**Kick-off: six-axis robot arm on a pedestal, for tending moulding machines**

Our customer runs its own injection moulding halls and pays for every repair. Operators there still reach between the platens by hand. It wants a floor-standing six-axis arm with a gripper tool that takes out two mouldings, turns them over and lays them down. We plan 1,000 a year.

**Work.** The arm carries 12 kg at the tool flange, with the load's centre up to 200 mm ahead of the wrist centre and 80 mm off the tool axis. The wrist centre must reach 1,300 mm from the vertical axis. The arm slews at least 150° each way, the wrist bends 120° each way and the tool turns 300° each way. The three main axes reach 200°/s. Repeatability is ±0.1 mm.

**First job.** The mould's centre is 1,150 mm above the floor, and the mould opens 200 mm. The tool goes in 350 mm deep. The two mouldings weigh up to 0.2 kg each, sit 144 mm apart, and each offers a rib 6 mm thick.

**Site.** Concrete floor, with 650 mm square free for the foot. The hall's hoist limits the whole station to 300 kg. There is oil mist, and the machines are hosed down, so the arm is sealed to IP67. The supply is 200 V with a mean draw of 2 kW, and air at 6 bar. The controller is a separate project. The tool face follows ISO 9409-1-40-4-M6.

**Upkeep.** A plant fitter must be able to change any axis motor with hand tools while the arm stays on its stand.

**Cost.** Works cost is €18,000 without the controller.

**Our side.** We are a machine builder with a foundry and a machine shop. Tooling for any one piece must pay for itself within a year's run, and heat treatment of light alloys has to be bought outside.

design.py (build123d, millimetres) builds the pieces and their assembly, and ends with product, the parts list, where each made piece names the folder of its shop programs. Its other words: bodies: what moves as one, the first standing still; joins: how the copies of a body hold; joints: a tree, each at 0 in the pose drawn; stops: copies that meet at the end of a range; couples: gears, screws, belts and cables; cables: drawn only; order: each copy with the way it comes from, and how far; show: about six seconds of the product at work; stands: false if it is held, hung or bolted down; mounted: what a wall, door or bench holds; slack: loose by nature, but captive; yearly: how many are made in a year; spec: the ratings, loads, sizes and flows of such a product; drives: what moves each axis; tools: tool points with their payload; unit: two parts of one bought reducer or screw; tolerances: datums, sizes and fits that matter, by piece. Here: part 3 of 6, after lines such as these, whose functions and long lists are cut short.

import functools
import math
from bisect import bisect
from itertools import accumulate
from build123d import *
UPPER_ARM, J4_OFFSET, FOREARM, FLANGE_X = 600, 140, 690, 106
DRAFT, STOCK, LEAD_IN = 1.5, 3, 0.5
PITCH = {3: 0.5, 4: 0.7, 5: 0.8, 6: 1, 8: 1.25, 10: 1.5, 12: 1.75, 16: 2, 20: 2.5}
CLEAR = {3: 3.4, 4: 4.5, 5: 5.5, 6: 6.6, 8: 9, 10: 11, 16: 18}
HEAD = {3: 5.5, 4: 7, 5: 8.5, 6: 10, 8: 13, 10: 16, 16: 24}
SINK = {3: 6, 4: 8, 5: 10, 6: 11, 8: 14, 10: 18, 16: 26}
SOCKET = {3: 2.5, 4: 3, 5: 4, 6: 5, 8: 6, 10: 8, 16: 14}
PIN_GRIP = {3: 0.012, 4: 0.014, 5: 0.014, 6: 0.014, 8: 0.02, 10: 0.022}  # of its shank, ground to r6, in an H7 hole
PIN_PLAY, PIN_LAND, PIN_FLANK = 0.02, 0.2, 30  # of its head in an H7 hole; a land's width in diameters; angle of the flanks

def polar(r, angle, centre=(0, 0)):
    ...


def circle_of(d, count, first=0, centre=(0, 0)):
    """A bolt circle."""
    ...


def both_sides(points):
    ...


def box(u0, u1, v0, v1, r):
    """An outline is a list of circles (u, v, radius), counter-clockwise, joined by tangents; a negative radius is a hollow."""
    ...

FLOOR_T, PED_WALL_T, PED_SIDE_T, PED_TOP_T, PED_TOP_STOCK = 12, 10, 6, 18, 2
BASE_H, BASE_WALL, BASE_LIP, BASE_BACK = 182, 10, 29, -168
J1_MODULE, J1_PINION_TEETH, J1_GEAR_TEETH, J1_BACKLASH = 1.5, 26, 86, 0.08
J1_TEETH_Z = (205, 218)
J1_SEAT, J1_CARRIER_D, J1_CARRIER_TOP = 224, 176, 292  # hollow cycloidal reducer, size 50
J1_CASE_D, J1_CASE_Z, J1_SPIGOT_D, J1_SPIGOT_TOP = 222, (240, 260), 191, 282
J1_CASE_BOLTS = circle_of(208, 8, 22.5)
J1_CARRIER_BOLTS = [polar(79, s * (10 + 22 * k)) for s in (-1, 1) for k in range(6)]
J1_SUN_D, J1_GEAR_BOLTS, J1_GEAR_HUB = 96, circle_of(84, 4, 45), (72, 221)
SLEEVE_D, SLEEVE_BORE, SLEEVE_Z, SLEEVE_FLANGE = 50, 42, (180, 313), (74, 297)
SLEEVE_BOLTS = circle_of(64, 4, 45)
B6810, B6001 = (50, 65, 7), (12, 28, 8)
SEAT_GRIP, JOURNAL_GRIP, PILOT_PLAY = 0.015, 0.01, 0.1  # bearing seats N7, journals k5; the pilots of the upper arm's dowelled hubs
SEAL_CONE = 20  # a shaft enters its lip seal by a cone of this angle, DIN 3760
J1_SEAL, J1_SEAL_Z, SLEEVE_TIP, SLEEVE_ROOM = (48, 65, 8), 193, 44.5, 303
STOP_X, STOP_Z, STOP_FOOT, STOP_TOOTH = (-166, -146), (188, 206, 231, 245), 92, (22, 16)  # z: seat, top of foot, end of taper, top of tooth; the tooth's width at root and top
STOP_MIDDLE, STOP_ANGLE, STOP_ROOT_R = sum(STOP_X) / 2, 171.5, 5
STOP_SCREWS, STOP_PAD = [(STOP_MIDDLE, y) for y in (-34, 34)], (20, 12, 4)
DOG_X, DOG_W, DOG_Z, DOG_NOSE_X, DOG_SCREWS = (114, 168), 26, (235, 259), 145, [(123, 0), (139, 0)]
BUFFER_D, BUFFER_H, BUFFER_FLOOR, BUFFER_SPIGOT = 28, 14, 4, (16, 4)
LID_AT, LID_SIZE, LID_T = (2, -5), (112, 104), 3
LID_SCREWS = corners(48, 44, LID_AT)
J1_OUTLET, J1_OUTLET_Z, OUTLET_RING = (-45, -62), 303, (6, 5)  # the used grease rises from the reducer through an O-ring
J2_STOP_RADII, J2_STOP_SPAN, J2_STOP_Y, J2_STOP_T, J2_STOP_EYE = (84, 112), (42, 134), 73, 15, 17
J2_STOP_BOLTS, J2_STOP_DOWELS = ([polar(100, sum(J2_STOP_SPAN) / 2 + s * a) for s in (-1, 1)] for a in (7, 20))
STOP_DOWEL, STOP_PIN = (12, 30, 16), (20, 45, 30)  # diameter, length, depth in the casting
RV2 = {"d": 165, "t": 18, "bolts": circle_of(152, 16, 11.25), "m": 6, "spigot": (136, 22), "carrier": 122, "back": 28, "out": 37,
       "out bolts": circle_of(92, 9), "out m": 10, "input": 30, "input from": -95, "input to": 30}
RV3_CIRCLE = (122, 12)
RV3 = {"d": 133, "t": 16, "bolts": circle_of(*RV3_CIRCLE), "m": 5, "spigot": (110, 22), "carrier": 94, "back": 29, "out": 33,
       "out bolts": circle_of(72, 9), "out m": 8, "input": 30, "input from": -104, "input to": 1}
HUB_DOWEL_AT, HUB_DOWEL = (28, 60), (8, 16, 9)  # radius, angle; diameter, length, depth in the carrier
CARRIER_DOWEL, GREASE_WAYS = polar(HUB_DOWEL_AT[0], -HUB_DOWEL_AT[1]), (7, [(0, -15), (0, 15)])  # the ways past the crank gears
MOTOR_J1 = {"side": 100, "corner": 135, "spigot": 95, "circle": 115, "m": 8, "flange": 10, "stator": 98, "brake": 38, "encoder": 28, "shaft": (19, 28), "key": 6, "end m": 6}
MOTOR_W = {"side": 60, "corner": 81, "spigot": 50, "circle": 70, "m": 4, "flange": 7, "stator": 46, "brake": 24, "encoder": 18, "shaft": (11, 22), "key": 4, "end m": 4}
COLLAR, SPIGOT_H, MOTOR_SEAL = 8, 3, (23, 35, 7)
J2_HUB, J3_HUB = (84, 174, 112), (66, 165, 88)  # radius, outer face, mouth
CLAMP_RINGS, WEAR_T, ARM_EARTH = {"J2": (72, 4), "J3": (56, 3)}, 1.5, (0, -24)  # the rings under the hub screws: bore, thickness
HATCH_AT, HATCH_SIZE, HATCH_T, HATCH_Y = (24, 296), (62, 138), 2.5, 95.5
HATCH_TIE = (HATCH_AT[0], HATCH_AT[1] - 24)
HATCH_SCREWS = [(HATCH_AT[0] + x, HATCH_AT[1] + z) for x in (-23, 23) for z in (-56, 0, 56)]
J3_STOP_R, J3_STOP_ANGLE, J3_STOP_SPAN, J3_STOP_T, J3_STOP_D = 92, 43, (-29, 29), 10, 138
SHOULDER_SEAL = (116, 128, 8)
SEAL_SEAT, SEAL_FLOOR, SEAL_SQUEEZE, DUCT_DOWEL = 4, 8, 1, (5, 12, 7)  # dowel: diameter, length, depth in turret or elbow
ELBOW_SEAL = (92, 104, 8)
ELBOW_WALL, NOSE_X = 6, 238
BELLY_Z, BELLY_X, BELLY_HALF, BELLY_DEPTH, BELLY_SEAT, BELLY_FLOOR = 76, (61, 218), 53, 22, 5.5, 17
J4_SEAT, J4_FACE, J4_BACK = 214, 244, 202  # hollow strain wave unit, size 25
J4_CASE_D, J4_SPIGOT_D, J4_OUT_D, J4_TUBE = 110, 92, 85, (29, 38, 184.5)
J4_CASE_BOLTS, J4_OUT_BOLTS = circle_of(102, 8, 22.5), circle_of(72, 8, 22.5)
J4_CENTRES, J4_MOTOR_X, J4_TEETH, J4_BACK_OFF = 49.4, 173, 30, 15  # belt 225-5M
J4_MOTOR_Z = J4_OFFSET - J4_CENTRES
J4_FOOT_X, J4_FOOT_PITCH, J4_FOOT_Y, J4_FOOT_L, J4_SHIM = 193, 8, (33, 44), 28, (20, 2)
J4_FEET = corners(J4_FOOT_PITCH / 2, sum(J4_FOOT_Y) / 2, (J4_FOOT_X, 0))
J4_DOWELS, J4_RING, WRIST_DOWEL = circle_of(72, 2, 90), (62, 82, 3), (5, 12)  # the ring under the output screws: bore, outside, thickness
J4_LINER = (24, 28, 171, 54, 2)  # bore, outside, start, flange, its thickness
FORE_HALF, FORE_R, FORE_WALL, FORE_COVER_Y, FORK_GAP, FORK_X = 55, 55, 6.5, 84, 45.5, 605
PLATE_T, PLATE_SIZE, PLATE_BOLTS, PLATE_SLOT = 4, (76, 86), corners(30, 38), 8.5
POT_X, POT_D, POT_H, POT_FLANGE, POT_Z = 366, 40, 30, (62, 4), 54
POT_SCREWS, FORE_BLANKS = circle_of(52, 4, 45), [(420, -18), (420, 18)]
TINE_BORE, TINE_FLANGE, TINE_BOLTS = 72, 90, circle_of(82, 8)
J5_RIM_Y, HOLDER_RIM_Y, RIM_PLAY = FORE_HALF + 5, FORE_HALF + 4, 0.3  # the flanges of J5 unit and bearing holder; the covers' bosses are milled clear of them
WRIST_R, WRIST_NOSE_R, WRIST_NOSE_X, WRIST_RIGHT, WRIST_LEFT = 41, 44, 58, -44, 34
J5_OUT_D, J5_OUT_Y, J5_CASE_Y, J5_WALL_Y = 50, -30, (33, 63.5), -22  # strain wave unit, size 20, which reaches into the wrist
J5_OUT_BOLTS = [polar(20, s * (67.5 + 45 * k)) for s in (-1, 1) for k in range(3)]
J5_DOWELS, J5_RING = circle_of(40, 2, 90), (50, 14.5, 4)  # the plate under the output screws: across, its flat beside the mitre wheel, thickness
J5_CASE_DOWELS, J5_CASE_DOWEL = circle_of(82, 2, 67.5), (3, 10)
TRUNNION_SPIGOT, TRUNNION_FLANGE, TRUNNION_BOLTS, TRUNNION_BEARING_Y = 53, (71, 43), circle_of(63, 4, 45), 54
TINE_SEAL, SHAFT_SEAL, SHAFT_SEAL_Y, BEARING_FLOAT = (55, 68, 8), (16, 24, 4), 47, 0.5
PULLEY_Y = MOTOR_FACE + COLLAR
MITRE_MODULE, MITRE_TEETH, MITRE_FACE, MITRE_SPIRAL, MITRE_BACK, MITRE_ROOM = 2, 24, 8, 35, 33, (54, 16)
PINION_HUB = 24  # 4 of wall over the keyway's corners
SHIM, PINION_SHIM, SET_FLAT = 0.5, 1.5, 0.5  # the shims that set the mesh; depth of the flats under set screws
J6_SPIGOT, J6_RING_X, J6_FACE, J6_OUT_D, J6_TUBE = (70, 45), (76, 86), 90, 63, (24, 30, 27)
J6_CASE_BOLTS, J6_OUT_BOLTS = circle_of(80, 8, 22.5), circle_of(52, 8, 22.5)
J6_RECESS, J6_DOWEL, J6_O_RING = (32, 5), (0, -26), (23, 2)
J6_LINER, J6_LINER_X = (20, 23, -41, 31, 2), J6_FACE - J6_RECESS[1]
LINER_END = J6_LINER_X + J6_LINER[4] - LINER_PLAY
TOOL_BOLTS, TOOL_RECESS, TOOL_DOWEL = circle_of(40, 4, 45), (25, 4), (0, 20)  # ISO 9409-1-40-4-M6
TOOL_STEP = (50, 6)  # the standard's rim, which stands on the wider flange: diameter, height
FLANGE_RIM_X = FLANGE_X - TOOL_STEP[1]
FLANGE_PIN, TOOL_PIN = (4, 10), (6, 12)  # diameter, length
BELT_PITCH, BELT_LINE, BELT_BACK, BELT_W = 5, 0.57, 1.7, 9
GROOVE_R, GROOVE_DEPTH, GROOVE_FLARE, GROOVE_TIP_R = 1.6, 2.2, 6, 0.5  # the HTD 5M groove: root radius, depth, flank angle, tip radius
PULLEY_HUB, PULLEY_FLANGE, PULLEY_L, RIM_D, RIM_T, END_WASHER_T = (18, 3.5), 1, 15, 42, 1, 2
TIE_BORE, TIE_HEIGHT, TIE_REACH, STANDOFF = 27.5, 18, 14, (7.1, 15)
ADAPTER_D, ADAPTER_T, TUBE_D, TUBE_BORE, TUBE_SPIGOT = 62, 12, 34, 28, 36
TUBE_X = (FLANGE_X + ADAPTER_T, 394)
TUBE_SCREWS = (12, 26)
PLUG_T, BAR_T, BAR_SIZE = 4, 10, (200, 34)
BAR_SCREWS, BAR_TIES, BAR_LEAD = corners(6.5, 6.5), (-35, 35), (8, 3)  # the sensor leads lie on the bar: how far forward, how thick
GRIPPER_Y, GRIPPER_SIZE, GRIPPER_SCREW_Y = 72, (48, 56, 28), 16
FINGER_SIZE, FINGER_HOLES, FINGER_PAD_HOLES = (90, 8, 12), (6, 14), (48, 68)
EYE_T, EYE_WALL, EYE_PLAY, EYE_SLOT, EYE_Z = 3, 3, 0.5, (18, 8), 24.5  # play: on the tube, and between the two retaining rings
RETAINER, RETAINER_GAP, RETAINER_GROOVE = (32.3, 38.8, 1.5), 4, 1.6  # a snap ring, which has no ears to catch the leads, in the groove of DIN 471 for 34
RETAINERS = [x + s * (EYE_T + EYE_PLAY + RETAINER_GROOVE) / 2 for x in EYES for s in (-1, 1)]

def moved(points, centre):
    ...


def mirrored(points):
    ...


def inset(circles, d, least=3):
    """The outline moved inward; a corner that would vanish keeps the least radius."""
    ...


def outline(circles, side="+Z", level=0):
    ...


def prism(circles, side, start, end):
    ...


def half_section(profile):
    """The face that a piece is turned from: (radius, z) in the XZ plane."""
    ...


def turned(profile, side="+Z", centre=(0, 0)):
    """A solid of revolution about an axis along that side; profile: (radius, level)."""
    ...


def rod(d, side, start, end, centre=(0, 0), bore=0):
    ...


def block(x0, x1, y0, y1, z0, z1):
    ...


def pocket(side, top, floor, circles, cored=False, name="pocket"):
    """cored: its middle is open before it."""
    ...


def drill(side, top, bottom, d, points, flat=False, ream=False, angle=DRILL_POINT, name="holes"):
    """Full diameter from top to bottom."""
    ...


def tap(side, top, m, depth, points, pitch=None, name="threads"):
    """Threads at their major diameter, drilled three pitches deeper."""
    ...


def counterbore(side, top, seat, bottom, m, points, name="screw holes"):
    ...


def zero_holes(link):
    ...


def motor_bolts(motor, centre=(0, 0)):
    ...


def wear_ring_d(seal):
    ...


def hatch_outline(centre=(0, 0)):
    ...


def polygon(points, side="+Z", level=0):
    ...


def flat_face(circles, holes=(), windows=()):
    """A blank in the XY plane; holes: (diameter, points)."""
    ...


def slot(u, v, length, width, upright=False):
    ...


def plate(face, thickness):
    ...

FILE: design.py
def make_turret_lid():
    w, h = LID_SIZE
    return plate(flat_face(box(-w / 2, w / 2, -h / 2, h / 2, 10), [(CLEAR[4], moved(LID_SCREWS, (-LID_AT[0], -LID_AT[1])))]), LID_T)


def make_arm_hatch():
    return plate(flat_face(hatch_outline(), [(CLEAR[4], moved(HATCH_SCREWS, (-HATCH_AT[0], -HATCH_AT[1]))), (STANDOFF[0], [(0, HATCH_TIE[1] - HATCH_AT[1])])]), HATCH_T)


def sector(r0, r1, span):
    a, b = span
    inner, outer = ([(*polar(r, t), 0) for t in (a, (a + b) / 2, b)] for r in (r0, r1))
    face = Face(Wire([Edge.make_three_point_arc(*outer), Edge.make_line(outer[2], inner[2]), Edge.make_three_point_arc(*inner[::-1]), Edge.make_line(inner[0], outer[0])]))
    return face.fillet_2d(3, face.vertices()).outer_wire()


def make_j2_stop_block():
    """Each end has an eye, with the same wall on three sides."""
    inner, outer = J2_STOP_RADII
    middle = (inner + outer) / 2
    back = math.degrees(math.asin((outer - inner) / 2 / middle))
    eyes = [polar(middle, J2_STOP_SPAN[0] + back), polar(middle, J2_STOP_SPAN[1] - back)]
    with BuildPart() as stop:
        extrude(flat_face(sector(inner, outer, J2_STOP_SPAN), [(J2_STOP_EYE, eyes)]), J2_STOP_T, dir=(0, 0, 1))
        counterbore("+Z", J2_STOP_T, J2_STOP_T - 8.5, -1, 8, J2_STOP_BOLTS)
        drill("+Z", J2_STOP_T, -1.5, STOP_DOWEL[0], J2_STOP_DOWELS, ream=True, name="dowel holes")
    return stop.part


def make_j3_stop_plate():
    """A ring with one lobe, which all the reducer's case screws hold."""
    with BuildPart() as stop:
        with BuildSketch():
            Circle(J3_STOP_D / 2)
            add(Face(sector(J3_STOP_D / 2 - 10, J3_STOP_R + 8, J3_STOP_SPAN)))
            fillet([v for v in vertices() if abs(math.hypot(v.X, v.Y) - J3_STOP_D / 2) < 0.01 and abs(v.Y) > 1], 3)
            Circle(RV3["carrier"] / 2 + 2.75, mode=Mode.SUBTRACT)
        extrude(amount=J3_STOP_T)
        counterbore("+Z", J3_STOP_T, J3_STOP_T - 5.5, -1, RV3["m"], circle_of(*RV3_CIRCLE, J3_STOP_ANGLE))
    return stop.part


def make_j1_stop_block():
    """Lies flat, as seen from the J1 axis; the tooth tapers, so that it yields over some length."""
    (seat, foot, neck, top), thickness = STOP_Z, STOP_X[1] - STOP_X[0]
    half = [(STOP_FOOT / 2, seat), (STOP_FOOT / 2, foot), (STOP_TOOTH[0] / 2, foot), (STOP_TOOTH[1] / 2, neck), (STOP_TOOTH[1] / 2, top)]
    with BuildPart() as stop:
        with BuildSketch():
            Polygon(*half, *mirrored(half)[::-1], align=None)
            fillet([v for v in vertices() if abs(v.Y - foot) < 0.01 and abs(v.X) < STOP_TOOTH[0]], STOP_ROOT_R)
        extrude(amount=thickness)
        drill("+Y", foot, seat - 1, CLEAR[10], [(y, thickness / 2) for _, y in STOP_SCREWS], name="screw holes")
    return stop.part


def make_j1_stop_dog():
    """The flanks of its nose are slanted, so that they meet the tooth's pads flat."""
    slant, r = 180 - STOP_ANGLE, 6.5
    face = polar(STOP_TOOTH[1] / 2 + STOP_PAD[2] - r, slant - 90)
    flank = [(*polar(reach, slant, face), r) for reach in (DOG_NOSE_X, DOG_X[1] + r)]
    waste = flank + [(x, DOG_W, r) for x, _, _ in flank[::-1]]
    with BuildPart() as dog:
        add(block(*DOG_X, -DOG_W / 2, DOG_W / 2, *DOG_Z))
        for shape in (waste, both_sides(waste)[len(waste):]):
            pocket("-Z", DOG_Z[0], STOP_Z[3] + 2, shape, name="flank")
        counterbore("-Z", DOG_Z[0], DOG_Z[0] + 8.5, DOG_Z[1] + 1, 8, DOG_SCREWS)
    return dog.part


def clamp_ring(joint, hub, reducer):
    """Hard; spreads the force of the hub screws over the arm's aluminium."""
    inner, thickness = CLAMP_RINGS[joint]
    return plate(flat_face(Wire.make_circle(hub[2] / 2 - 0.5), [(inner, [(0, 0)]), (CLEAR[reducer["out m"]], reducer["out bolts"])]), thickness)


def make_j2_clamp_ring():
    return clamp_ring("J2", J2_HUB, RV2)


def make_j3_clamp_ring():
    return clamp_ring("J3", J3_HUB, RV3)


def make_j4_clamp_ring():
    """Hard, under four of the J4 output screws; the ring is in halves, which pass the forearm's window."""
    inner, outer, thickness = J4_RING
    return plate(flat_face(sector(inner / 2, outer / 2, (2, 178)), [(CLEAR[5], J4_OUT_BOLTS[:4])]), thickness)


def make_j5_clamp_plate():
    """Hard, under the J5 output screws."""
    d, flat, thickness = J5_RING
    with BuildPart() as piece:
        with BuildSketch():
            Circle(d / 2)
            with Locations((flat + d / 2, 0)):
                Rectangle(d, d, mode=Mode.SUBTRACT)
            fillet(vertices().group_by(Axis.X)[-1], 2)
            with Locations(*J5_OUT_BOLTS):
                Circle(CLEAR[5] / 2, mode=Mode.SUBTRACT)
        extrude(amount=thickness)
    return piece.part


def wear_ring(hub, seal):
    """The track of a duct seal's lip."""
    return plate(flat_face(Wire.make_circle(wear_ring_d(seal) / 2), [(hub[2], [(0, 0)])]), WEAR_T)


def make_shoulder_wear_ring():
    return wear_ring(J2_HUB, SHOULDER_SEAL)


def make_elbow_wear_ring():
    return wear_ring(J3_HUB, ELBOW_SEAL)


MOTOR_HOLE = [(MOTOR_W["spigot"] + 0.3, [(0, 0)])]


def make_wrist_motor_plate():
    """Slides in its slots to tension the belt."""
    w, h = PLATE_SIZE
    with BuildPart() as piece:
        extrude(flat_face(box(-w / 2, w / 2, -h / 2, h / 2, 5), MOTOR_HOLE, [slot(*p, PLATE_SLOT, CLEAR[4]) for p in PLATE_BOLTS]), PLATE_T, dir=(0, 0, 1))
        tap("+Z", PLATE_T, MOTOR_W["m"], PLATE_T + 1, motor_bolts(MOTOR_W), name="motor screws")
    return piece.part


J4_FOOT_TOP = BELLY_Z - J4_SHIM[1] - J4_MOTOR_Z
J4_BEND_Y = J4_FOOT_TOP + PLATE_T  # where the feet's bends begin; their inside radius is the plate's thickness


def j4_plate_face(end):
    """The plate in the flat, with the strips of its feet cut off at that y."""
    side, (inner, outer) = MOTOR_W["side"] / 2, J4_FOOT_Y
    half = [(inner - PLATE_T, -side), (inner - PLATE_T, J4_BEND_Y + PLATE_T), (inner, J4_BEND_Y + PLATE_T), (inner, end), (outer, end), (outer, 2), (side, side)]
    face = polygon(half + mirrored(half)[::-1])
    return flat_face(face.fillet_2d(1.5, [v for v in face.vertices() if abs(v.Y - end) > 0.01]).outer_wire(), MOTOR_HOLE)


def make_j4_motor_plate():
    """Its feet are bent forward, to each side of the pulley."""
    centre, (inner, outer) = (J4_BEND_Y, 2 * PLATE_T), J4_FOOT_Y
    inside, outside = ([polar(r, a, centre) for a in (270, 225, 180)] for r in (PLATE_T, 2 * PLATE_T))
    with BuildPart() as piece:
        extrude(j4_plate_face(J4_BEND_Y), PLATE_T, dir=(0, 0, 1))
        with BuildSketch(Plane.YZ.offset(inner), Plane.YZ.offset(-outer)):
            with BuildLine():
                ThreePointArc(*outside)
                Polyline(outside[2], (outside[2][0], J4_FOOT_L), (inside[2][0], J4_FOOT_L), inside[2])
                ThreePointArc(*inside)
                Line(inside[0], outside[0])
            make_face()
        extrude(amount=outer - inner, dir=(1, 0, 0))
        tap("+Z", PLATE_T, MOTOR_W["m"], PLATE_T + 1, motor_bolts(MOTOR_W), name="motor screws")
        drill("-Y", J4_FOOT_TOP - PLATE_T, J4_FOOT_TOP + 1, CLEAR[4], [(y, x - J4_MOTOR_X) for x, y in J4_FEET], name="screw holes")
    return piece.part


def make_j4_shim():
    """Slides in round the loosened screws of a foot; cut in steps of 0.1 from 1 to 3 thick."""
    (length, thickness), width = J4_SHIM, J4_FOOT_Y[1] - J4_FOOT_Y[0]
    with BuildPart() as piece:
        with BuildSketch():
            RectangleRounded(length, width, 1)
            add(Face(outline(slot(-length / 2, 0, length + J4_FOOT_PITCH + CLEAR[4], CLEAR[4]))), mode=Mode.SUBTRACT)
        extrude(amount=thickness)
    return piece.part


def make_pulley_rim():
    return plate(flat_face(Wire.make_circle(RIM_D / 2), [(CLEAR[4], [(0, 0)])]), RIM_T)


# ================================================================ turned pieces
def broken(profile, c=LEAD_IN):
    """The profile with its outer corners chamfered."""
    out = []
    for a, p, b in zip(profile[-1:] + profile[:-1], profile, profile[1:] + profile[:1]):
        into, away = (p[0] - a[0], p[1] - a[1]), (b[0] - p[0], b[1] - p[1])
        la, lb = math.hypot(*into), math.hypot(*away)
        square = abs(into[0] * away[1] - into[1] * away[0] - la * lb) < 1e-9
        out += [(p[0] - into[0] / la * c, p[1] - into[1] / la * c), (p[0] + away[0] / lb * c, p[1] + away[1] / lb * c)] if square and p[0] > 0 and min(la, lb) > 2.4 * c else [p]
    return out


def stepped(outside, inside=(), c=LEAD_IN):
    """A half section from steps (diameter, from, to) outside and inside, both in rising z."""
    up = [(d / 2, z) for d, *span in outside for z in span]
    down = [(d / 2, z) for d, *span in inside or [(0, outside[0][1], outside[-1][2])] for z in span][::-1]
    return broken(up + down, c)


def coned(profile, d, z, small):
    """The profile with a lead-in for a lip seal: the track of diameter d ends at z in a cone, which is small across there."""
    track = [k for k, (r, _) in enumerate(profile) if abs(2 * r - d) < 1e-6]
    k = min(track, key=lambda k: abs(profile[k][1] - z))
    way = 1 if k == track[0] else -1
    cone = [(small / 2, z), (d / 2, z + way * round((d - small) / 2 / math.tan(math.radians(SEAL_CONE)), 1))]
    return profile[:k - (way > 0)] + cone[::way] + profile[k + 1 + (way < 0):]


def pulley_tip(teeth):
    return round(teeth * BELT_PITCH / math.pi - 2 * BELT_LINE, 2)


def pulley_section(teeth, hub=PULLEY_HUB, hole=MOTOR_W["shaft"][0], length=PULLEY_L):
    top = hub[1] + PULLEY_FLANGE
    return stepped([(hub[0], 0, hub[1]), (round(pulley_tip(teeth)) + 5, hub[1], top), (pulley_tip(teeth), top, length)], [(hole, 0, length)], 0.3)


def gear_tip(teeth):
    return J1_MODULE * (teeth + 2)


J1_PINION_Z = BASE_H + COLLAR
J1_WASHER_Z = BASE_H + MOTOR_J1["shaft"][1] + 1
J4_PULLEY_HUB, J4_PULLEY_L = (50, 5), 17
SHAFT_HEAD, SHAFT_Y = (16, 15, 17), PULLEY_Y + PULLEY_L - 1
SHAFT_KEYS = ((4, 19, 31), (4, PULLEY_Y + 2, PULLEY_Y + 12))
SECOND_BEARING_Y = PULLEY_Y - B6001[2]
SPACER_L = SECOND_BEARING_Y - MITRE_BACK - B6001[2]
TINE_SEAL_Y, TRUNNION_END = FORK_GAP + TINE_SEAL[2], TRUNNION_BEARING_Y + B6810[2]
SECTIONS = {
    "J1 pinion": stepped([(30, J1_PINION_Z, J1_TEETH_Z[0] - 1), (gear_tip(J1_PINION_TEETH), J1_TEETH_Z[0] - 1, J1_TEETH_Z[1])], [(MOTOR_J1["shaft"][0], J1_PINION_Z, J1_WASHER_Z), (25, J1_WASHER_Z, J1_TEETH_Z[1])]),
    "Centre gear": stepped([(gear_tip(J1_GEAR_TEETH), *J1_TEETH_Z), (J1_GEAR_HUB[0], J1_TEETH_Z[1], J1_GEAR_HUB[1])], [(61, J1_TEETH_Z[0], J1_GEAR_HUB[1] - B6810[2]), (B6810[1] - SEAT_GRIP, J1_GEAR_HUB[1] - B6810[2], J1_GEAR_HUB[1])]),
    "Cable sleeve": coned(stepped([(J1_SEAL[0], SLEEVE_Z[0], J1_GEAR_HUB[1] - B6810[2] - 2), (B6810[0] + JOURNAL_GRIP, J1_GEAR_HUB[1] - B6810[2] - 2, J1_GEAR_HUB[1]), (SLEEVE_D + 3, J1_GEAR_HUB[1], J1_CARRIER_TOP),
                                   (SLEEVE_FLANGE[0], J1_CARRIER_TOP, SLEEVE_FLANGE[1]), (SLEEVE_D, SLEEVE_FLANGE[1], SLEEVE_Z[1])], [(SLEEVE_BORE, *SLEEVE_Z)]), J1_SEAL[0], SLEEVE_Z[0], SLEEVE_TIP),
    "Pulley 20": pulley_section(20),
    "Pulley 24": pulley_section(24),
    "J4 pulley": pulley_section(J4_TEETH, J4_PULLEY_HUB, J4_TUBE[1], J4_PULLEY_L),
    "J4 liner": stepped([(J4_LINER[1], J4_LINER[2], J4_FACE), (J4_LINER[3], J4_FACE, J4_FACE + J4_LINER[4])], [(J4_LINER[0], J4_LINER[2], J4_FACE + J4_LINER[4])]),
    "J6 liner": coned(stepped([(J6_LINER[1], J6_LINER[2], J6_LINER_X), (J6_LINER[3], J6_LINER_X, LINER_END)], [(J6_LINER[0], J6_LINER[2], LINER_END)], 0.2),
                      J6_LINER[1], J6_LINER[2], 21),
    "Trunnion": coned(stepped([(TRUNNION_SPIGOT - 0.03, WRIST_LEFT - 4, WRIST_LEFT), (TRUNNION_FLANGE[0], WRIST_LEFT, TRUNNION_FLANGE[1]), (TINE_SEAL[0], TRUNNION_FLANGE[1], TRUNNION_BEARING_Y),
                               (B6810[0] + JOURNAL_GRIP, TRUNNION_BEARING_Y, TRUNNION_END)],
                              [(B6001[1] - SEAT_GRIP, WRIST_LEFT - 4, MITRE_BACK + B6001[2]), (SHAFT_SEAL[1], MITRE_BACK + B6001[2], SHAFT_SEAL_Y), (SHAFT_SEAL[1] - 2, SHAFT_SEAL_Y, SECOND_BEARING_Y),
                               (B6001[1] - SEAT_GRIP, SECOND_BEARING_Y, TRUNNION_END)], 0.3), TINE_SEAL[0], TRUNNION_BEARING_Y, 52.5),
    # The outer ring of this bearing slides in its seat; the J5 reducer alone fixes the wrist along its axis
    "Bearing holder": stepped([(TINE_BORE - 0.03, FORK_GAP, FORE_HALF), (TINE_FLANGE, FORE_HALF, HOLDER_RIM_Y), (TINE_BORE + 2, HOLDER_RIM_Y, TRUNNION_END + 2.5)],
                              [(TINE_SEAL[1], FORK_GAP, TINE_SEAL_Y), (B6810[1] + 0.02, TINE_SEAL_Y, TRUNNION_END + BEARING_FLOAT), (B6810[1] - 4, TRUNNION_END + BEARING_FLOAT, TRUNNION_END + 2.5)]),
    "J6 shaft": stepped([SHAFT_HEAD, (B6001[0] + JOURNAL_GRIP, SHAFT_HEAD[2], PULLEY_Y - 0.5), (MOTOR_W["shaft"][0] - 0.02, PULLEY_Y - 0.5, SHAFT_Y)], c=0.3),
    "Bearing spacer": coned(stepped([(SHAFT_SEAL[0], 0, SPACER_L)], [(B6001[0] + 0.2, 0, SPACER_L)], 0.3), SHAFT_SEAL[0], SPACER_L, 14.5),
    "Tool flange": stepped([(J6_RECESS[0] - 0.02, J6_LINER_X + J6_LINER[4], J6_FACE), (J6_OUT_D, J6_FACE, FLANGE_RIM_X), (TOOL_STEP[0], FLANGE_RIM_X, FLANGE_X)],
                           [(J6_LINER[0], J6_LINER_X + J6_LINER[4], FLANGE_X - TOOL_RECESS[1]), (TOOL_RECESS[0], FLANGE_X - TOOL_RECESS[1], FLANGE_X)]),
    "Outlet pot": stepped([(POT_FLANGE[0], 0, POT_FLANGE[1]), (POT_D, POT_FLANGE[1], POT_H)], [(POT_D - 8, 0, POT_H - 7), (10.5, POT_H - 7, POT_H)]),
    "Tool adapter": stepped([(TOOL_RECESS[0] - 0.04, -3, 0), (ADAPTER_D, 0, ADAPTER_T), (TUBE_BORE - 0.3, ADAPTER_T, ADAPTER_T + TUBE_SPIGOT)]),
    "Tube plug": stepped([(TUBE_BORE - 0.3, -TUBE_SPIGOT, 0), (TUBE_D, 0, PLUG_T)]),
}


def turned_piece(name):
    with BuildPart() as piece:
        revolve(half_section(SECTIONS[name]), Axis.Z)
    return piece.part


def spur_teeth(teeth, z):
    """The outline of an involute gear at that height, with a tooth on +X."""
    pitch = J1_MODULE * teeth / 2
    base, root, tip = pitch * math.cos(math.radians(20)), pitch - 1.25 * J1_MODULE, pitch + J1_MODULE
    involute = lambda r: math.tan(a := math.acos(min(base / r, 1))) - a
    half = lambda r: math.degrees((math.pi * J1_MODULE / 2 - J1_BACKLASH) / 2 / pitch + involute(pitch) - involute(r))
    radii, edges = (root, (root + pitch) / 2, pitch, (pitch + tip) / 2, tip), []
    for k in range(teeth):
        a, step = k * 360 / teeth, 360 / teeth
        rise, fall = ([(*polar(r, a + s * half(r)), z) for r in radii[::-s]] for s in (-1, 1))
        edges += [Edge.make_spline([Vector(p) for p in rise]), Edge.make_three_point_arc(rise[-1], (*polar(tip, a), z), fall[0]), Edge.make_spline([Vector(p) for p in fall]),
                  Edge.make_three_point_arc(fall[-1], (*polar(root, a + step / 2), z), (*polar(root, a + step - half(root)), z))]
    return Face(Wire(edges))


def key_top(d, w):
    return d / 2 + {4: 1.8, 6: 2.8}[w]


def keyway(d, w, z0, z1):
    return block(0, key_top(d, w), -w / 2, w / 2, z0, z1)


def make_j1_pinion():
    with BuildPart() as pinion:
        revolve(half_section(SECTIONS["J1 pinion"]), Axis.Z)
        extrude(spur_teeth(J1_PINION_TEETH, J1_PINION_Z - 1), J1_TEETH_Z[1] - J1_PINION_Z + 2, dir=(0, 0, 1), mode=Mode.INTERSECT)
        add(keyway(MOTOR_J1["shaft"][0], MOTOR_J1["key"], J1_PINION_Z, J1_TEETH_Z[1]), mode=Mode.SUBTRACT)
    return pinion.part


def make_centre_gear():
    with BuildPart() as gear:
        revolve(half_section(SECTIONS["Centre gear"]), Axis.Z)
        counterbore("-Z", J1_TEETH_Z[0], J1_TEETH_Z[0] + 5.5, J1_TEETH_Z[1] + 1, 5, J1_GEAR_BOLTS)
        extrude(spur_teeth(J1_GEAR_TEETH, J1_TEETH_Z[0] - 1), J1_GEAR_HUB[1] - J1_TEETH_Z[0] + 2, dir=(0, 0, 1), mode=Mode.INTERSECT)
    return gear.part


def make_cable_sleeve():
    with BuildPart() as sleeve:
        revolve(half_section(SECTIONS["Cable sleeve"]), Axis.Z)
        drill("+Z", SLEEVE_FLANGE[1], J1_CARRIER_TOP - 1, CLEAR[4], SLEEVE_BOLTS, name="screw holes")
    return sleeve.part


def groove_arcs(teeth, cutter=0):
    """Tip, root and tip of the groove on +X, each as start, middle, end and centre; its flanks lie between them. With cutter: the path of a tool of that radius."""
    tip = pulley_tip(teeth) / 2
    root, across = (tip - GROOVE_DEPTH + GROOVE_R, 0), GROOVE_R + GROOVE_TIP_R
    side = polar(across, 90 + GROOVE_FLARE, root)
    along = side[0] * math.cos(math.radians(GROOVE_FLARE)) + side[1] * math.sin(math.radians(GROOVE_FLARE))
    centre = polar(math.sqrt((tip - GROOVE_TIP_R) ** 2 - math.hypot(*side) ** 2 + along ** 2) - along, GROOVE_FLARE, side)
    land = math.degrees(math.atan2(centre[1], centre[0]))
    upper = [*(polar(GROOVE_TIP_R + cutter, a, centre) for a in (land, (land + GROOVE_FLARE - 90) / 2, GROOVE_FLARE - 90)), centre]
    floor = [*(polar(GROOVE_R - cutter, a, root) for a in (90 + GROOVE_FLARE, 180, 270 - GROOVE_FLARE)), root]
    return upper, floor, [(u, -v) for u, v in (*upper[2::-1], centre)]


def pulley(name, teeth, hub, length):
    arcs = groove_arcs(teeth)
    start, end = arcs[0][0], arcs[2][2]
    with BuildPart() as piece:
        revolve(half_section(SECTIONS[name]), Axis.Z)
        with BuildSketch(mode=Mode.PRIVATE) as groove:
            with BuildLine():
                for arc in arcs:
                    ThreePointArc(*arc[:3])
                Line(arcs[0][2], arcs[1][0])
                Line(arcs[1][2], arcs[2][0])
                Polyline(end, (end[0] + 1, end[1]), (start[0] + 1, start[1]), start)
            make_face()
        with BuildSketch(Plane.XY.offset(hub[1] + PULLEY_FLANGE)):
            with PolarLocations(0, teeth):
                add(groove.sketch)
        extrude(amount=length, mode=Mode.SUBTRACT)
    return piece.part


def keyed_pulley(teeth):
    with BuildPart() as piece:
        add(pulley(f"Pulley {teeth}", teeth, PULLEY_HUB, PULLEY_L))
        add(keyway(MOTOR_W["shaft"][0], MOTOR_W["key"], 0, PULLEY_L), mode=Mode.SUBTRACT)
    return piece.part


def make_pulley_20():
    return keyed_pulley(20)


def make_pulley_24():
    return keyed_pulley(24)


J4_SET_Z = (J4_PULLEY_HUB[1] + PULLEY_FLANGE) / 2


def make_j4_pulley():
    with BuildPart() as piece:
        add(pulley("J4 pulley", J4_TEETH, J4_PULLEY_HUB, J4_PULLEY_L))
        for side in ("+X", "+Y"):
            tap(side, J4_PULLEY_HUB[0] / 2 + 1, 3, 8.5, [(0, J4_SET_Z)], name="set screw")
    return piece.part


def make_j4_liner():
    return turned_piece("J4 liner")


def make_j6_liner():
    return turned_piece("J6 liner")


def make_bearing_spacer():
    return turned_piece("Bearing spacer")


def make_outlet_pot():
    with BuildPart() as pot:
        revolve(half_section(SECTIONS["Outlet pot"]), Axis.Z)
        drill("-Z", 0, POT_FLANGE[1] + 1, CLEAR[4], POT_SCREWS, name="screw holes")
        tap("+Z", POT_H, 12, 11, [(0, 0)], pitch=1.5, name="socket")
    return pot.part


def make_trunnion():
    """The wrist's left pivot; the J6 shaft runs in it."""
    with BuildPart() as trunnion:
        revolve(half_section(SECTIONS["Trunnion"]), Axis.Z)
        counterbore("+Z", TRUNNION_FLANGE[1], TRUNNION_FLANGE[1] - 3.5, WRIST_LEFT - 1, 3, TRUNNION_BOLTS)
    return trunnion.part


def make_bearing_holder():
    with BuildPart() as holder:
        revolve(half_section(SECTIONS["Bearing holder"]), Axis.Z)
        drill("+Z", HOLDER_RIM_Y, FORE_HALF - 1, CLEAR[3], TINE_BOLTS, name="screw holes")
    return holder.part


KEY_SEATS = [(d / 2, d / 2 - 2.5, slot(0, (z0 + z1) / 2, z1 - z0, w, upright=True)) for d, (w, z0, z1) in zip((B6001[0], MOTOR_W["shaft"][0]), SHAFT_KEYS)]


def make_j6_shaft():
    with BuildPart() as shaft:
        revolve(half_section(SECTIONS["J6 shaft"]), Axis.Z)
        for top, floor, seat in KEY_SEATS:
            pocket("+X", top, floor, seat, name="key seat")
        tap("+Z", SHAFT_Y, 4, 12, [(0, 0)], name="end screw")
    return shaft.part


def make_tool_flange():
    """ISO 9409-1-40-4-M6."""
    with BuildPart() as flange:
        revolve(half_section(SECTIONS["Tool flange"]), Axis.Z)
        counterbore("+Z", FLANGE_X, FLANGE_RIM_X - 4.5, J6_FACE - 1, 4, J6_OUT_BOLTS)  # these notch the step
        tap("+Z", FLANGE_X, 6, 11, TOOL_BOLTS, name="tool screws")
        drill("+Z", FLANGE_X, FLANGE_X - 7, TOOL_PIN[0], [TOOL_DOWEL], ream=True, name="dowel hole")
        drill("-Z", J6_FACE, J6_FACE + FLANGE_PIN[1] / 2 + 1, FLANGE_PIN[0], [J6_DOWEL], ream=True, name="J6 dowel hole")
        zero_holes("flange")
    return flange.part


def make_tool_adapter():
    with BuildPart() as adapter:
        revolve(half_section(SECTIONS["Tool adapter"]), Axis.Z)
        counterbore("+Z", ADAPTER_T, ADAPTER_T - 6.5, -1, 6, TOOL_BOLTS)
        drill("-Z", 0, 7, TOOL_PIN[0], [TOOL_DOWEL], ream=True, name="dowel hole")
        tap("-Y", -TUBE_BORE / 2, 5, 13, [(0, ADAPTER_T + s) for s in TUBE_SCREWS], name="tube screws")
    return adapter.part


def make_tube_plug():
    with BuildPart() as plug:
        revolve(half_section(SECTIONS["Tube plug"]), Axis.Z)
        tap("+Z", PLUG_T, 4, 12, BAR_SCREWS, name="bar screws")
        tap("-Y", -TUBE_BORE / 2, 5, 13, [(0, -s) for s in TUBE_SCREWS], name="tube screws")
    return plug.part


TUBE_HOLES = [TUBE_X[0] + s for s in TUBE_SCREWS] + [TUBE_X[1] - s for s in TUBE_SCREWS]


def make_tool_tube():
    with BuildPart() as tube:
        with BuildSketch(Plane.YZ.offset(TUBE_X[0])):
            Circle(TUBE_D / 2)
            Circle(TUBE_BORE / 2, mode=Mode.SUBTRACT)
        extrude(amount=TUBE_X[1] - TUBE_X[0])
        add([rod(TUBE_D + 2, "+X", x - RETAINER_GROOVE / 2, x + RETAINER_GROOVE / 2, bore=RETAINER[0]) for x in RETAINERS], mode=Mode.SUBTRACT)
        drill("-Z", -TUBE_D / 2, 2 - TUBE_BORE / 2, CLEAR[5], [(x, 0) for x in TUBE_HOLES], name="screw holes")
    return tube.part

def make_swivel_eye():
    """Turns on the tool tube; the three leads lie side by side in its slot, where each slides and turns by itself."""
    hole, window = TUBE_D + EYE_PLAY, slot(0, EYE_Z, *EYE_SLOT)
    return plate(flat_face(inset([(0, 0, hole / 2), *window[::-1]], -EYE_WALL), [(hole, [(0, 0)])], [window]), EYE_T)


GRIPPER_SCREWS = [(s * GRIPPER_Y + dy, 0) for s in (-1, 1) for dy in (-GRIPPER_SCREW_Y, GRIPPER_SCREW_Y)]


def make_cross_bar():
    with BuildPart() as bar:
        with BuildSketch(Plane.YZ):
            Rectangle(*BAR_SIZE)
        extrude(amount=BAR_T)
        drill("+X", BAR_T, -1, CLEAR[4], BAR_SCREWS, name="bar screws")
        drill("+X", BAR_T, -1, CLEAR[5], GRIPPER_SCREWS, name="gripper screws")
        tap("+Z", BAR_SIZE[1] / 2, 4, 8, [(BAR_T / 2, 0)], name="splitter screw")
    return bar.part


def make_finger():
    length, w, h = FINGER_SIZE
    with BuildPart() as finger:
        with BuildSketch(Plane.YZ):
            Rectangle(w, h)
        extrude(amount=length)
        tap("+Y", w / 2, 3, w + 1, [(x, 0) for x in FINGER_HOLES], name="jaw screws")
        tap("+Y", w / 2, 3, w + 1, [(x, 0) for x in FINGER_PAD_HOLES], name="threads for grip pads")
    return finger.part


# ================================================================ bought parts
def hexagon(af, z0, z1):
    return Solid.extrude(polygon(circle_of(af / math.cos(math.pi / 6), 6), "+Z", z0), (0, 0, z1 - z0))


@functools.cache
def screw(kind, m, length):
    """ISO 4762 cap screw, ISO 7380 button head or ISO 4026 set screw."""
    shank = [(0, -length), (m * 0.4, -length), (m / 2, -length + m * 0.1), (m / 2, 0)]
    head = {"ISO4762": [(HEAD[m] / 2, 0), (HEAD[m] / 2, m * 0.9), (HEAD[m] / 2 - m * 0.1, m), (0, m)],
            "ISO7380": [(m * 0.95, 0), (m * 0.95, m * 0.08), (m * 0.75, m * 0.35), (m * 0.42, m * 0.55), (0, m * 0.55)], "ISO4026": [(0, 0)]}[kind]
    top, socket = head[-1][1], {"ISO4762": SOCKET[m], "ISO7380": m * 0.62, "ISO4026": m / 2}[kind]
    with BuildPart() as piece:
        revolve(half_section(shank + head), Axis.Z)
        add(hexagon(socket, top - m * (0.35 if kind == "ISO7380" else 0.55), top), mode=Mode.SUBTRACT)
    return piece.part


@functools.cache
def ring(inner, outer, width):
    return turned(stepped([(outer, 0, width)], [(inner, 0, width)], 0.3))


def bearing_ring(size, which):
    inner, outer, width = size
    split = inner + (outer - inner) * 0.32
    return ring(inner, split, width) if which == "inner" else ring(split + 0.1, outer, width)


def lip_seal(size):
    inner, outer, width = size
    return turned([(inner / 2, 0), (outer / 2, 0), (outer / 2, width), (outer / 2 - 1.5, width), (outer / 2 - 1.5, 1.5), (inner / 2 + 1.5, 1.5), (inner / 2 + 1.5, width - 1), (inner / 2, width - 1)])


def face_seal(size):
    """Its back lies on the shoulder in the duct; the lip points outward, and is drawn free, in the wear ring's face at z = 0."""
    inner, outer, back, tip = size[0] / 2, size[1] / 2, size[2] - SEAL_SQUEEZE, -SEAL_SQUEEZE
    return turned([(inner, 2), (outer - 2.5, tip), (outer - 0.5, tip), (inner + 2, back - SEAL_SEAT), (outer, back - SEAL_SEAT), (outer, back), (inner, back)])


def o_ring(inner, cord):
    return Solid.make_torus((inner + cord) / 2, cord / 2)


def dowel(d, length):
    return turned(stepped([(d, 0, length)], c=d / 10))


def diamond_pin(d, length):
    """The lower half is pressed in; the upper half has its lands on Y, and is relieved along X."""
    half, land = length / 2, PIN_LAND * d / 2
    waist = land + math.sqrt(d**2 / 4 - land**2) * math.tan(math.radians(PIN_FLANK))
    tip = waist / math.tan(math.radians(PIN_FLANK))
    with BuildPart() as pin:
        revolve(half_section(stepped([(d + PIN_GRIP[d], 0, half), (d - PIN_PLAY, half, length)], c=d / 10)), Axis.Z)
        with BuildSketch(Plane.XY.offset(half)):
            Circle(d)
            Polygon((waist, 0), (0, tip), (-waist, 0), (0, -tip), align=None, mode=Mode.SUBTRACT)
        extrude(amount=half, mode=Mode.SUBTRACT)
    return pin.part


def key(w, length):
    return prism(slot(0, 0, length, w, upright=True), "+X", 0, w)


def motor_section(motor, z0, z1):
    half, cut_at = motor["side"] / 2, motor["corner"] / math.sqrt(2) - motor["side"] / 2
    return Solid.extrude(polygon([(s * a, s * b) for s in (1, -1) for a, b in ((half, -cut_at), (half, cut_at), (cut_at, half), (-cut_at, half))], "+Z", z0), (0, 0, z1 - z0))


def motor_levels(motor):
    stator = -motor["stator"]
    return stator, stator - motor["brake"], stator - motor["brake"] - motor["encoder"]


def relieved(motor, z0, z1):
    """The motor's body, with its corners clear of the flange screws."""
    half, waist = motor["side"] / 2, motor["circle"] / 2 - HEAD[motor["m"]] / 2 - 0.6
    flat = waist * math.sqrt(2) - half
    return Solid.extrude(polygon([(s * a, s * b) for s in (1, -1) for a, b in ((half, -flat), (half, flat), (flat, half), (-flat, half))], "+Z", z0), (0, 0, z1 - z0))


def motor_socket(motor, which):
    """Where a plug's cable leaves it, toward the motor's flange: on the +X side, power beside encoder."""
    stator, brake, end = motor_levels(motor)
    return Vector(motor["side"] / 2 + 6, -8, stator + 24) if which == "power" else Vector(motor["side"] / 2 + 6, 8, brake + 2)


def plug_block(motor, which, back):
    p = motor_socket(motor, which)
    return block(motor["side"] / 2 - back, p.X + 6, p.Y - 6.5, p.Y + 6.5, p.Z - 16, p.Z - (2.5 if which == "encoder" else 0))


def make_motor_stator(motor):
    stator, d = motor_levels(motor)[0], motor["shaft"][0]
    with BuildPart() as piece:
        add([motor_section(motor, -motor["flange"], 0), relieved(motor, stator, -motor["flange"]), rod(motor["spigot"] - 0.03, "+Z", 0, SPIGOT_H), plug_block(motor, "power", 1)])
        add([rod(d + 4.1, "+Z", stator, 4), rod(motor["side"] / 2 + 1, "+Z", stator + 8, -motor["flange"] - 4)], mode=Mode.SUBTRACT)
        add([rod(CLEAR[motor["m"]], "+Z", -motor["flange"], 0, p) for p in motor_bolts(motor)], mode=Mode.SUBTRACT)
        if motor["side"] > MOTOR_W["side"]:
            add(rod(MOTOR_SEAL[1], "+Z", SPIGOT_H - MOTOR_SEAL[2], SPIGOT_H), mode=Mode.SUBTRACT)
    return piece.part


def make_motor_brake(motor):
    stator, brake, _ = motor_levels(motor)
    with BuildPart() as piece:
        add(relieved(motor, brake, stator))
        add([rod(motor["shaft"][0] + 4.1, "+Z", brake, stator), rod(motor["side"] * 0.7 + 1, "+Z", stator - 10.2, stator - 5.8)], mode=Mode.SUBTRACT)
    return piece.part


def make_motor_encoder(motor):
    _, brake, end = motor_levels(motor)
    d = motor["side"] * 0.8
    with BuildPart() as piece:
        revolve(half_section([(0, end), (d / 2 - 2, end), (d / 2, end + 2), (d / 2, brake), (d / 2 - 2.5, brake), (d / 2 - 2.5, end + 3), (0, end + 3)]), Axis.Z)
        add(plug_block(motor, "encoder", motor["side"] / 10 + 2))
    return piece.part


def keyed_end(d, w, z0, z1, m):
    """A shaft end with its parallel key, and the tapped hole for the end screw."""
    shaft = turned(stepped([(d - 0.02, z0, z1)], c=0.3)).fuse(prism(slot(0, (z0 + z1) / 2, z1 - z0 - 4, w - 0.02, upright=True), "+X", 0, key_top(d, w) - 0.3))
    return shaft.cut(rod(m, "+Z", z1 - 3 * m, z1 + 1))


def end_thread(z, m):
    return [{"male": False, "d": m, "pitch": PITCH[m], "from": [0, 0, z], "to": [0, 0, z - 3 * m]}]


def make_motor_rotor(motor):
    """Shaft, magnets, brake disc and code disc."""
    (stator, brake, _), (d, length) = motor_levels(motor), motor["shaft"]
    steps = [(motor["side"] / 2, brake - 8, brake - 6), (d + 4, brake - 6, stator - 10), (motor["side"] * 0.7, stator - 10, stator - 6), (d + 4, stator - 6, stator + 8.2),
             (motor["side"] / 2, stator + 8.2, -motor["flange"] - 4.2), (d + 4, -motor["flange"] - 4.2, COLLAR)]
    with BuildPart() as piece:
        revolve(half_section(stepped(steps, c=0.2)), Axis.Z)
        add(keyed_end(d, motor["key"], COLLAR - 1, length, motor["end m"]))
        add(rod(motor["end m"], "+Z", length - 3 * motor["end m"], length), mode=Mode.SUBTRACT)
    return piece.part


def holes(d, points, z0, z1):
    return [rod(d, "+Z", z0, z1, p) for p in points]


def threads(m, points, z0, z1):
    return [{"male": False, "d": m, "pitch": PITCH[m], "from": [*p, z0], "to": [*p, z1]} for p in points]


def unit_part(outside, inside, *drilled):
    """One ring of a reducer, with its holes: (diameter, points, from, to)."""
    with BuildPart() as piece:
        revolve(half_section(stepped(outside, inside, 0.3)), Axis.Z)
        if drilled:
            add([h for row in drilled for h in holes(*row)], mode=Mode.SUBTRACT)
    return piece.part


GAP = 0.1  # between the rings of a reducer, on each side
J1_RACE, J1_SUN_TOP, J1_SUN_RIB = (250, 262), 278, (236, 242)


def make_j1_case():
    d, (z0, z1) = J1_CARRIER_D + 2 * GAP, J1_RACE
    return unit_part([(J1_SPIGOT_D - 1, 232, J1_CASE_Z[0]), (J1_CASE_D, *J1_CASE_Z), (J1_SPIGOT_D - 0.04, J1_CASE_Z[1], J1_SPIGOT_TOP), (J1_CARRIER_D, J1_SPIGOT_TOP, J1_CARRIER_TOP)],
                     [(d, 232, z0 - GAP), (d + 6, z0 - GAP, z1 + GAP), (d, z1 + GAP, J1_SUN_TOP + 0.5), (SLEEVE_D + 3.05, J1_SUN_TOP + 0.5, J1_CARRIER_TOP)],
                     (CLEAR[10], J1_CASE_BOLTS, *J1_CASE_Z), (4, SLEEVE_BOLTS, J1_CARRIER_TOP - 10, J1_CARRIER_TOP),
                     (5, [J1_OUTLET], J1_SUN_TOP, J1_CARRIER_TOP), (OUTLET_RING[0] + 2 * OUTLET_RING[1], [J1_OUTLET], J1_CARRIER_TOP - 1, J1_CARRIER_TOP))


def make_j1_carrier():
    d, sun, (z0, z1) = J1_CARRIER_D - 0.04, J1_SUN_D + 2 * GAP, J1_SUN_RIB
    return unit_part([(d, J1_SEAT, J1_RACE[0]), (d + 6, *J1_RACE), (d, J1_RACE[1], J1_SUN_TOP)],
                     [(sun, J1_SEAT, z0 - GAP), (sun + 6, z0 - GAP, z1 + GAP), (sun, z1 + GAP, J1_SUN_TOP)], (8, J1_CARRIER_BOLTS, J1_SEAT, J1_SEAT + 16))


def make_j1_sun():
    z = J1_TEETH_Z[1]
    return unit_part([(J1_SUN_D, z, J1_SUN_RIB[0]), (J1_SUN_D + 6, *J1_SUN_RIB), (J1_SUN_D, J1_SUN_RIB[1], J1_SUN_TOP)],
                     [(J1_GEAR_HUB[0] + 0.04, z, J1_GEAR_HUB[1]), (61, J1_GEAR_HUB[1], J1_SUN_TOP)], (5, J1_GEAR_BOLTS, z, z + 12))


def make_rv_case(rv):
    d, (spigot, depth) = rv["carrier"] + 2 * GAP, rv["spigot"]
    return unit_part([(spigot - 0.04, -depth, 0), (rv["d"], 0, rv["t"]), (rv["carrier"] + 5, rv["t"], rv["t"] + 11)],
                     [(d, -depth, -GAP), (d + 6, -GAP, 10 + GAP), (d, 10 + GAP, rv["t"] + 11)], (CLEAR[rv["m"]], rv["bolts"], 0, rv["t"]))


def make_rv_carrier(rv):
    d, hole = rv["carrier"] - 0.04, rv["input"] + 2 * GAP
    return unit_part([(d, -rv["back"], 0), (d + 6, 0, 10), (d, 10, rv["out"])], [(hole, -rv["back"], rv["out"])],
                     (rv["out m"], rv["out bolts"], rv["out"] - 2 * rv["out m"], rv["out"]), (HUB_DOWEL[0], [CARRIER_DOWEL], rv["out"] - HUB_DOWEL[2], rv["out"]), (*GREASE_WAYS, -rv["back"], rv["out"]))


def make_rv_input(rv, motor):
    """Screwed to the motor's shaft, and drawn out of the reducer with it."""
    z0, z1, (d, length) = rv["input from"], rv["input to"], motor["shaft"]
    seat = z0 + length - COLLAR + 1
    with BuildPart() as piece:
        revolve(half_section(stepped([(rv["input"], z0, z1)], [(d, z0, seat), (CLEAR[6], seat, z1)], 0.3)), Axis.Z)
        add(keyway(d, motor["key"], z0, seat), mode=Mode.SUBTRACT)
    return piece.part


def set_flats(d, z):
    """For two set screws, on +X and +Y."""
    return [block(d / 2 - SET_FLAT, d, -d, d, z - 2.5, z + 2.5), block(-d, d, d / 2 - SET_FLAT, d, z - 2.5, z + 2.5)]


def make_j4_case():
    tube, out = J4_TUBE[1] + 3 + 2 * GAP, J4_OUT_D + 2 * GAP
    return unit_part([(J4_SPIGOT_D - 0.04, J4_BACK, J4_SEAT), (J4_CASE_D, J4_SEAT, J4_SEAT + 8), (J4_SPIGOT_D, J4_SEAT + 8, NOSE_X - 2)],
                     [(tube, J4_BACK, J4_SEAT), (out, J4_SEAT, 222 - GAP), (out + 3, 222 - GAP, 230 + GAP), (out, 230 + GAP, NOSE_X - 2)],
                     (CLEAR[4], J4_CASE_BOLTS, J4_SEAT, J4_SEAT + 8))


def make_j4_output():
    d, z0 = J4_OUT_D - 0.04, J4_SEAT + 2 * GAP
    return unit_part([(d, z0, 222), (d + 3, 222, 230), (d, 230, J4_FACE)], [(60 + 2 * GAP, z0, 224 + GAP), (J4_TUBE[1] + 2 * GAP, 224 + GAP, J4_FACE - 3), (J4_LINER[1] + 0.2, J4_FACE - 3, J4_FACE)],
                     (5, J4_OUT_BOLTS, J4_FACE - 12, J4_FACE), (WRIST_DOWEL[0], J4_DOWELS, J4_FACE - WRIST_DOWEL[1] / 2, J4_FACE))


def make_j4_wave_generator():
    hole, d, z0 = J4_TUBE
    shoulder = z0 + J4_PULLEY_L
    return unit_part([(d - 0.02, z0, shoulder), (d + 3, shoulder, J4_SEAT + GAP), (60, J4_SEAT + GAP, 224), (d, 224, J4_FACE - 4)], [(hole, z0, J4_FACE - 4)]).cut(*set_flats(d, shoulder - J4_SET_Z))


J5_RACE, J5_WAVE = (36, 44), (42, 52)


def make_j5_case():
    """Along z out of the right tine; the input's bearing lies in its outer end."""
    (z0, z1), (r0, r1), rim, out = J5_CASE_Y, J5_RACE, J5_RIM_Y, J5_OUT_D + 2 * GAP
    return unit_part([(TINE_BORE - 0.04, z0, FORE_HALF), (TINE_FLANGE, FORE_HALF, rim), (TINE_BORE + 2, rim, z1)],
                     [(out, z0, r0 - GAP), (out + 10, r0 - GAP, r1 + GAP), (out, r1 + GAP, J5_WAVE[1] + GAP), (15 + 2 * GAP, J5_WAVE[1] + GAP, PULLEY_Y - 0.5), (22, PULLEY_Y - 0.5, z1)],
                     (CLEAR[3], TINE_BOLTS, FORE_HALF, rim), (J5_CASE_DOWEL[0], J5_CASE_DOWELS, FORE_HALF, rim))


def make_j5_output():
    d, z0, (w0, w1) = J5_OUT_D - 0.04, -J5_OUT_Y, J5_WAVE
    return unit_part([(d, z0, J5_RACE[0]), (d + 10, *J5_RACE), (d, J5_RACE[1], w1)], [(0, z0, w0 - GAP), (46 + 2 * GAP, w0 - GAP, w1)], (5, J5_OUT_BOLTS, z0, z0 + 9),
                     (WRIST_DOWEL[0], J5_DOWELS, z0, z0 + WRIST_DOWEL[1] / 2))


def make_j5_wave_generator():
    with BuildPart() as piece:
        revolve(half_section(stepped([(46, *J5_WAVE), (15, J5_WAVE[1], PULLEY_Y)], c=0.3)), Axis.Z)
        add(keyed_end(MOTOR_W["shaft"][0], MOTOR_W["key"], PULLEY_Y - 1, SHAFT_Y, 4))
    return piece.part


def make_j6_case():
    (spigot, z0), (rim, end), out = J6_SPIGOT, J6_RING_X, J6_OUT_D + 2 * GAP
    profile = [(J6_TUBE[1] / 2 + GAP, z0), (spigot / 2 - 0.02, z0), (spigot / 2 - 0.02, WRIST_NOSE_X), (WRIST_NOSE_R, WRIST_NOSE_X), (WRIST_NOSE_R, rim - 6), (WRIST_NOSE_R - 8, end), (out / 2, end),
               (out / 2, 72 + GAP), (out / 2 + 2, 72 + GAP), (out / 2 + 2, 64 - GAP), (out / 2, 64 - GAP), (out / 2, 54), (J6_TUBE[1] / 2 + GAP, 54)]
    with BuildPart() as piece:
        revolve(half_section(profile), Axis.Z)
        add(holes(CLEAR[3], J6_CASE_BOLTS, WRIST_NOSE_X, rim) + holes(SINK[3], J6_CASE_BOLTS, rim - 5, end), mode=Mode.SUBTRACT)
    return piece.part


def make_j6_output():
    z0, groove = 54 + 2 * GAP, J6_LINER_X - 1.3 * J6_O_RING[1]
    return unit_part([(J6_OUT_D, z0, 64), (J6_OUT_D + 4, 64, 72), (J6_OUT_D, 72, J6_FACE)],
                     [(44 + 2 * GAP, z0, 64 + GAP), (J6_TUBE[1] + 2 * GAP, 64 + GAP, 79), (J6_LINER[1] + 0.2, 79, groove), (J6_LINER[1] + 1.6 * J6_O_RING[1], groove, J6_LINER_X), (J6_RECESS[0], J6_LINER_X, J6_FACE)],
                     (4, J6_OUT_BOLTS, J6_FACE - 10, J6_FACE), (FLANGE_PIN[0], [J6_DOWEL], J6_FACE - FLANGE_PIN[1] / 2, J6_FACE))


def make_j6_wave_generator():
    hole, d, z0 = J6_TUBE
    return unit_part([(d, z0, 54 + GAP), (44, 54 + GAP, 64), (d, 64, 78)], [(hole, z0, 78)]).cut(*set_flats(d, MITRE_SET_X))


def mitre_gear(hub, back, inside, hand):
    """Spiral mitre gear with its apex at the origin and the middle of a tooth on +X."""
    m, r = MITRE_MODULE, MITRE_MODULE * MITRE_TEETH / 2
    cone, lean45 = r * math.sqrt(2), math.sqrt(0.5)
    toe = 1 - MITRE_FACE / cone
    on_back = lambda h, f=1: ((r + h * lean45) * f, (r - h * lean45) * f)
    base = cone * math.cos(math.radians(20))
    involute = lambda h: math.tan(a := math.acos(min(base / (cone + h), 1))) - a
    half_gap = lambda h: math.degrees(((math.pi * m / 2 + 0.2) / 2 / cone - involute(0) + involute(h)) / lean45)
    heights = (-1.25 * m, -0.5 * m, 0, 0.5 * m, 1.2 * m)
    flank = [(on_back(h), s * half_gap(h)) for s in (-1, 1) for h in heights[::s]]
    twist = lambda f: hand * math.degrees(math.tan(math.radians(MITRE_SPIRAL)) * math.log(2 * f / (1 + toe)) / lean45)
    gap = Solid.make_loft([Wire.make_polygon([(*polar(radius * f, a + twist(f)), z * f) for (radius, z), a in flank]) for f in (toe - 0.08, toe + 0.06, 0.96, 1.1)])
    front = on_back(-1.8 * m, toe)
    blank = [(inside[0][0] / 2, front[1]), front, on_back(m, toe), on_back(m), on_back(-2 * m), (hub / 2, on_back(-2 * m)[1]), (hub / 2, back)]
    bore_steps = [(d / 2, z) for d, *span in inside[::-1] for z in span[::-1]][:-1]
    with BuildPart() as gear:
        revolve(half_section(blank + bore_steps), Axis.Z)
        with PolarLocations(0, MITRE_TEETH, 180 / MITRE_TEETH):
            add(gap, mode=Mode.SUBTRACT)
    return gear.part


def make_mitre_pinion():
    with BuildPart() as gear:
        add(mitre_gear(PINION_HUB, MITRE_BACK - PINION_SHIM, [(B6001[0] + 0.03, 0, MITRE_BACK - PINION_SHIM)], -1))
        add(rod(PINION_HUB, "+Z", SHAFT_HEAD[2], 22, bore=B6001[0] + 0.03))
        add(keyway(B6001[0], 4, 0, MITRE_BACK), mode=Mode.SUBTRACT)
    return gear.part


MITRE_HUB, MITRE_SET_X, MITRE_LEAD = (42, 39), 33.5, 270


def make_mitre_wheel():
    with BuildPart() as gear:
        add(mitre_gear(*MITRE_HUB, [(J6_TUBE[0], 0, J6_TUBE[2] - SHIM), (J6_TUBE[1], J6_TUBE[2] - SHIM, MITRE_HUB[1])], 1))
        add([rod(4, side, 0, 30, (0, MITRE_SET_X)) for side in ("+X", "+Y")], mode=Mode.SUBTRACT)
    return gear.part


def belt(teeth, centres):
    """Lies on a pulley at the origin and another along +X; its teeth are not drawn."""
    wheels = [(x, 0, pulley_tip(n) / 2) for x, n in zip((0, centres), teeth)]
    return plate(Face(outline(inset(wheels, -BELT_BACK)), [outline(wheels)]), BELT_W)


def make_buffer():
    """The spigot of its steel bush takes the blow, not the screw."""
    hole, sink, r, spigot = CLEAR[8] / 2, SINK[8] / 2, BUFFER_D / 2, BUFFER_SPIGOT[0] / 2 - 0.03
    return turned([(hole, -BUFFER_SPIGOT[1]), (spigot, -BUFFER_SPIGOT[1]), (spigot, 0), (r, 0), (r, BUFFER_H - 3), (r - 3, BUFFER_H), (sink, BUFFER_H), (sink, BUFFER_FLOOR), (hole, BUFFER_FLOOR)])


def make_stop_pad():
    length, height, thickness = STOP_PAD
    return prism(box(-length / 2, length / 2, -height / 2, height / 2, 2), "+Z", 0, thickness)


def taper_plug(d):
    with BuildPart() as plug:
        revolve(half_section(stepped([(d, -8, 1)], c=0.4)), Axis.Z)
        add(hexagon(d / 2, -3, 1), mode=Mode.SUBTRACT)
    return plug.part


def shim(inner, outer, thickness=SHIM):
    return rod(outer, "+Z", 0, thickness, bore=inner)


def make_eye_bolt():
    """DIN 580 M10."""
    with BuildPart() as eye:
        revolve(half_section([(0, -17), (5, -17), (5, 0), (12.5, 0), (12.5, 3), (7, 8), (0, 8)]), Axis.Z)
        add(Solid.make_torus(17.5, 5, Plane((0, 0, 23), z_dir=(0, 1, 0))))
    return eye.part


def make_anchor():
    with BuildPart() as anchor:
        revolve(half_section([(0, -FLOOR_T), (8, -FLOOR_T), (8, 0), (15, 0), (15, 3), (8, 3), (8, 28), (7, 29), (0, 29)]), Axis.Z)
        add(hexagon(24, 3, 16))
    return anchor.part


def post(m, af, length, stud):
    """A hexagon spacer with a stud below and a thread above."""
    return hexagon(af, 0, length).fuse(rod(m, "+Z", -stud, 0)).cut(rod(m, "+Z", length - min(length - 1, 9), length))


def fitting(d, af, reach, hole, floor=-8):
    """A socket or union that screws into a wall, onto an O-ring; a socket's hole ends at its insert."""
    with BuildPart() as piece:
        revolve(half_section([(0, -8), (d / 2, -8), (d / 2, 0), (af / 2 - 1, 0), (af / 2 - 1, reach - 2), (af / 2 - 2, reach), (0, reach)]), Axis.Z)
        add(hexagon(af, 0, 4))
        add([rod(hole, "+Z", floor, reach), rod(d + 3.8, "+Z", 0, 1.2, bore=d)], mode=Mode.SUBTRACT)
    return piece.part
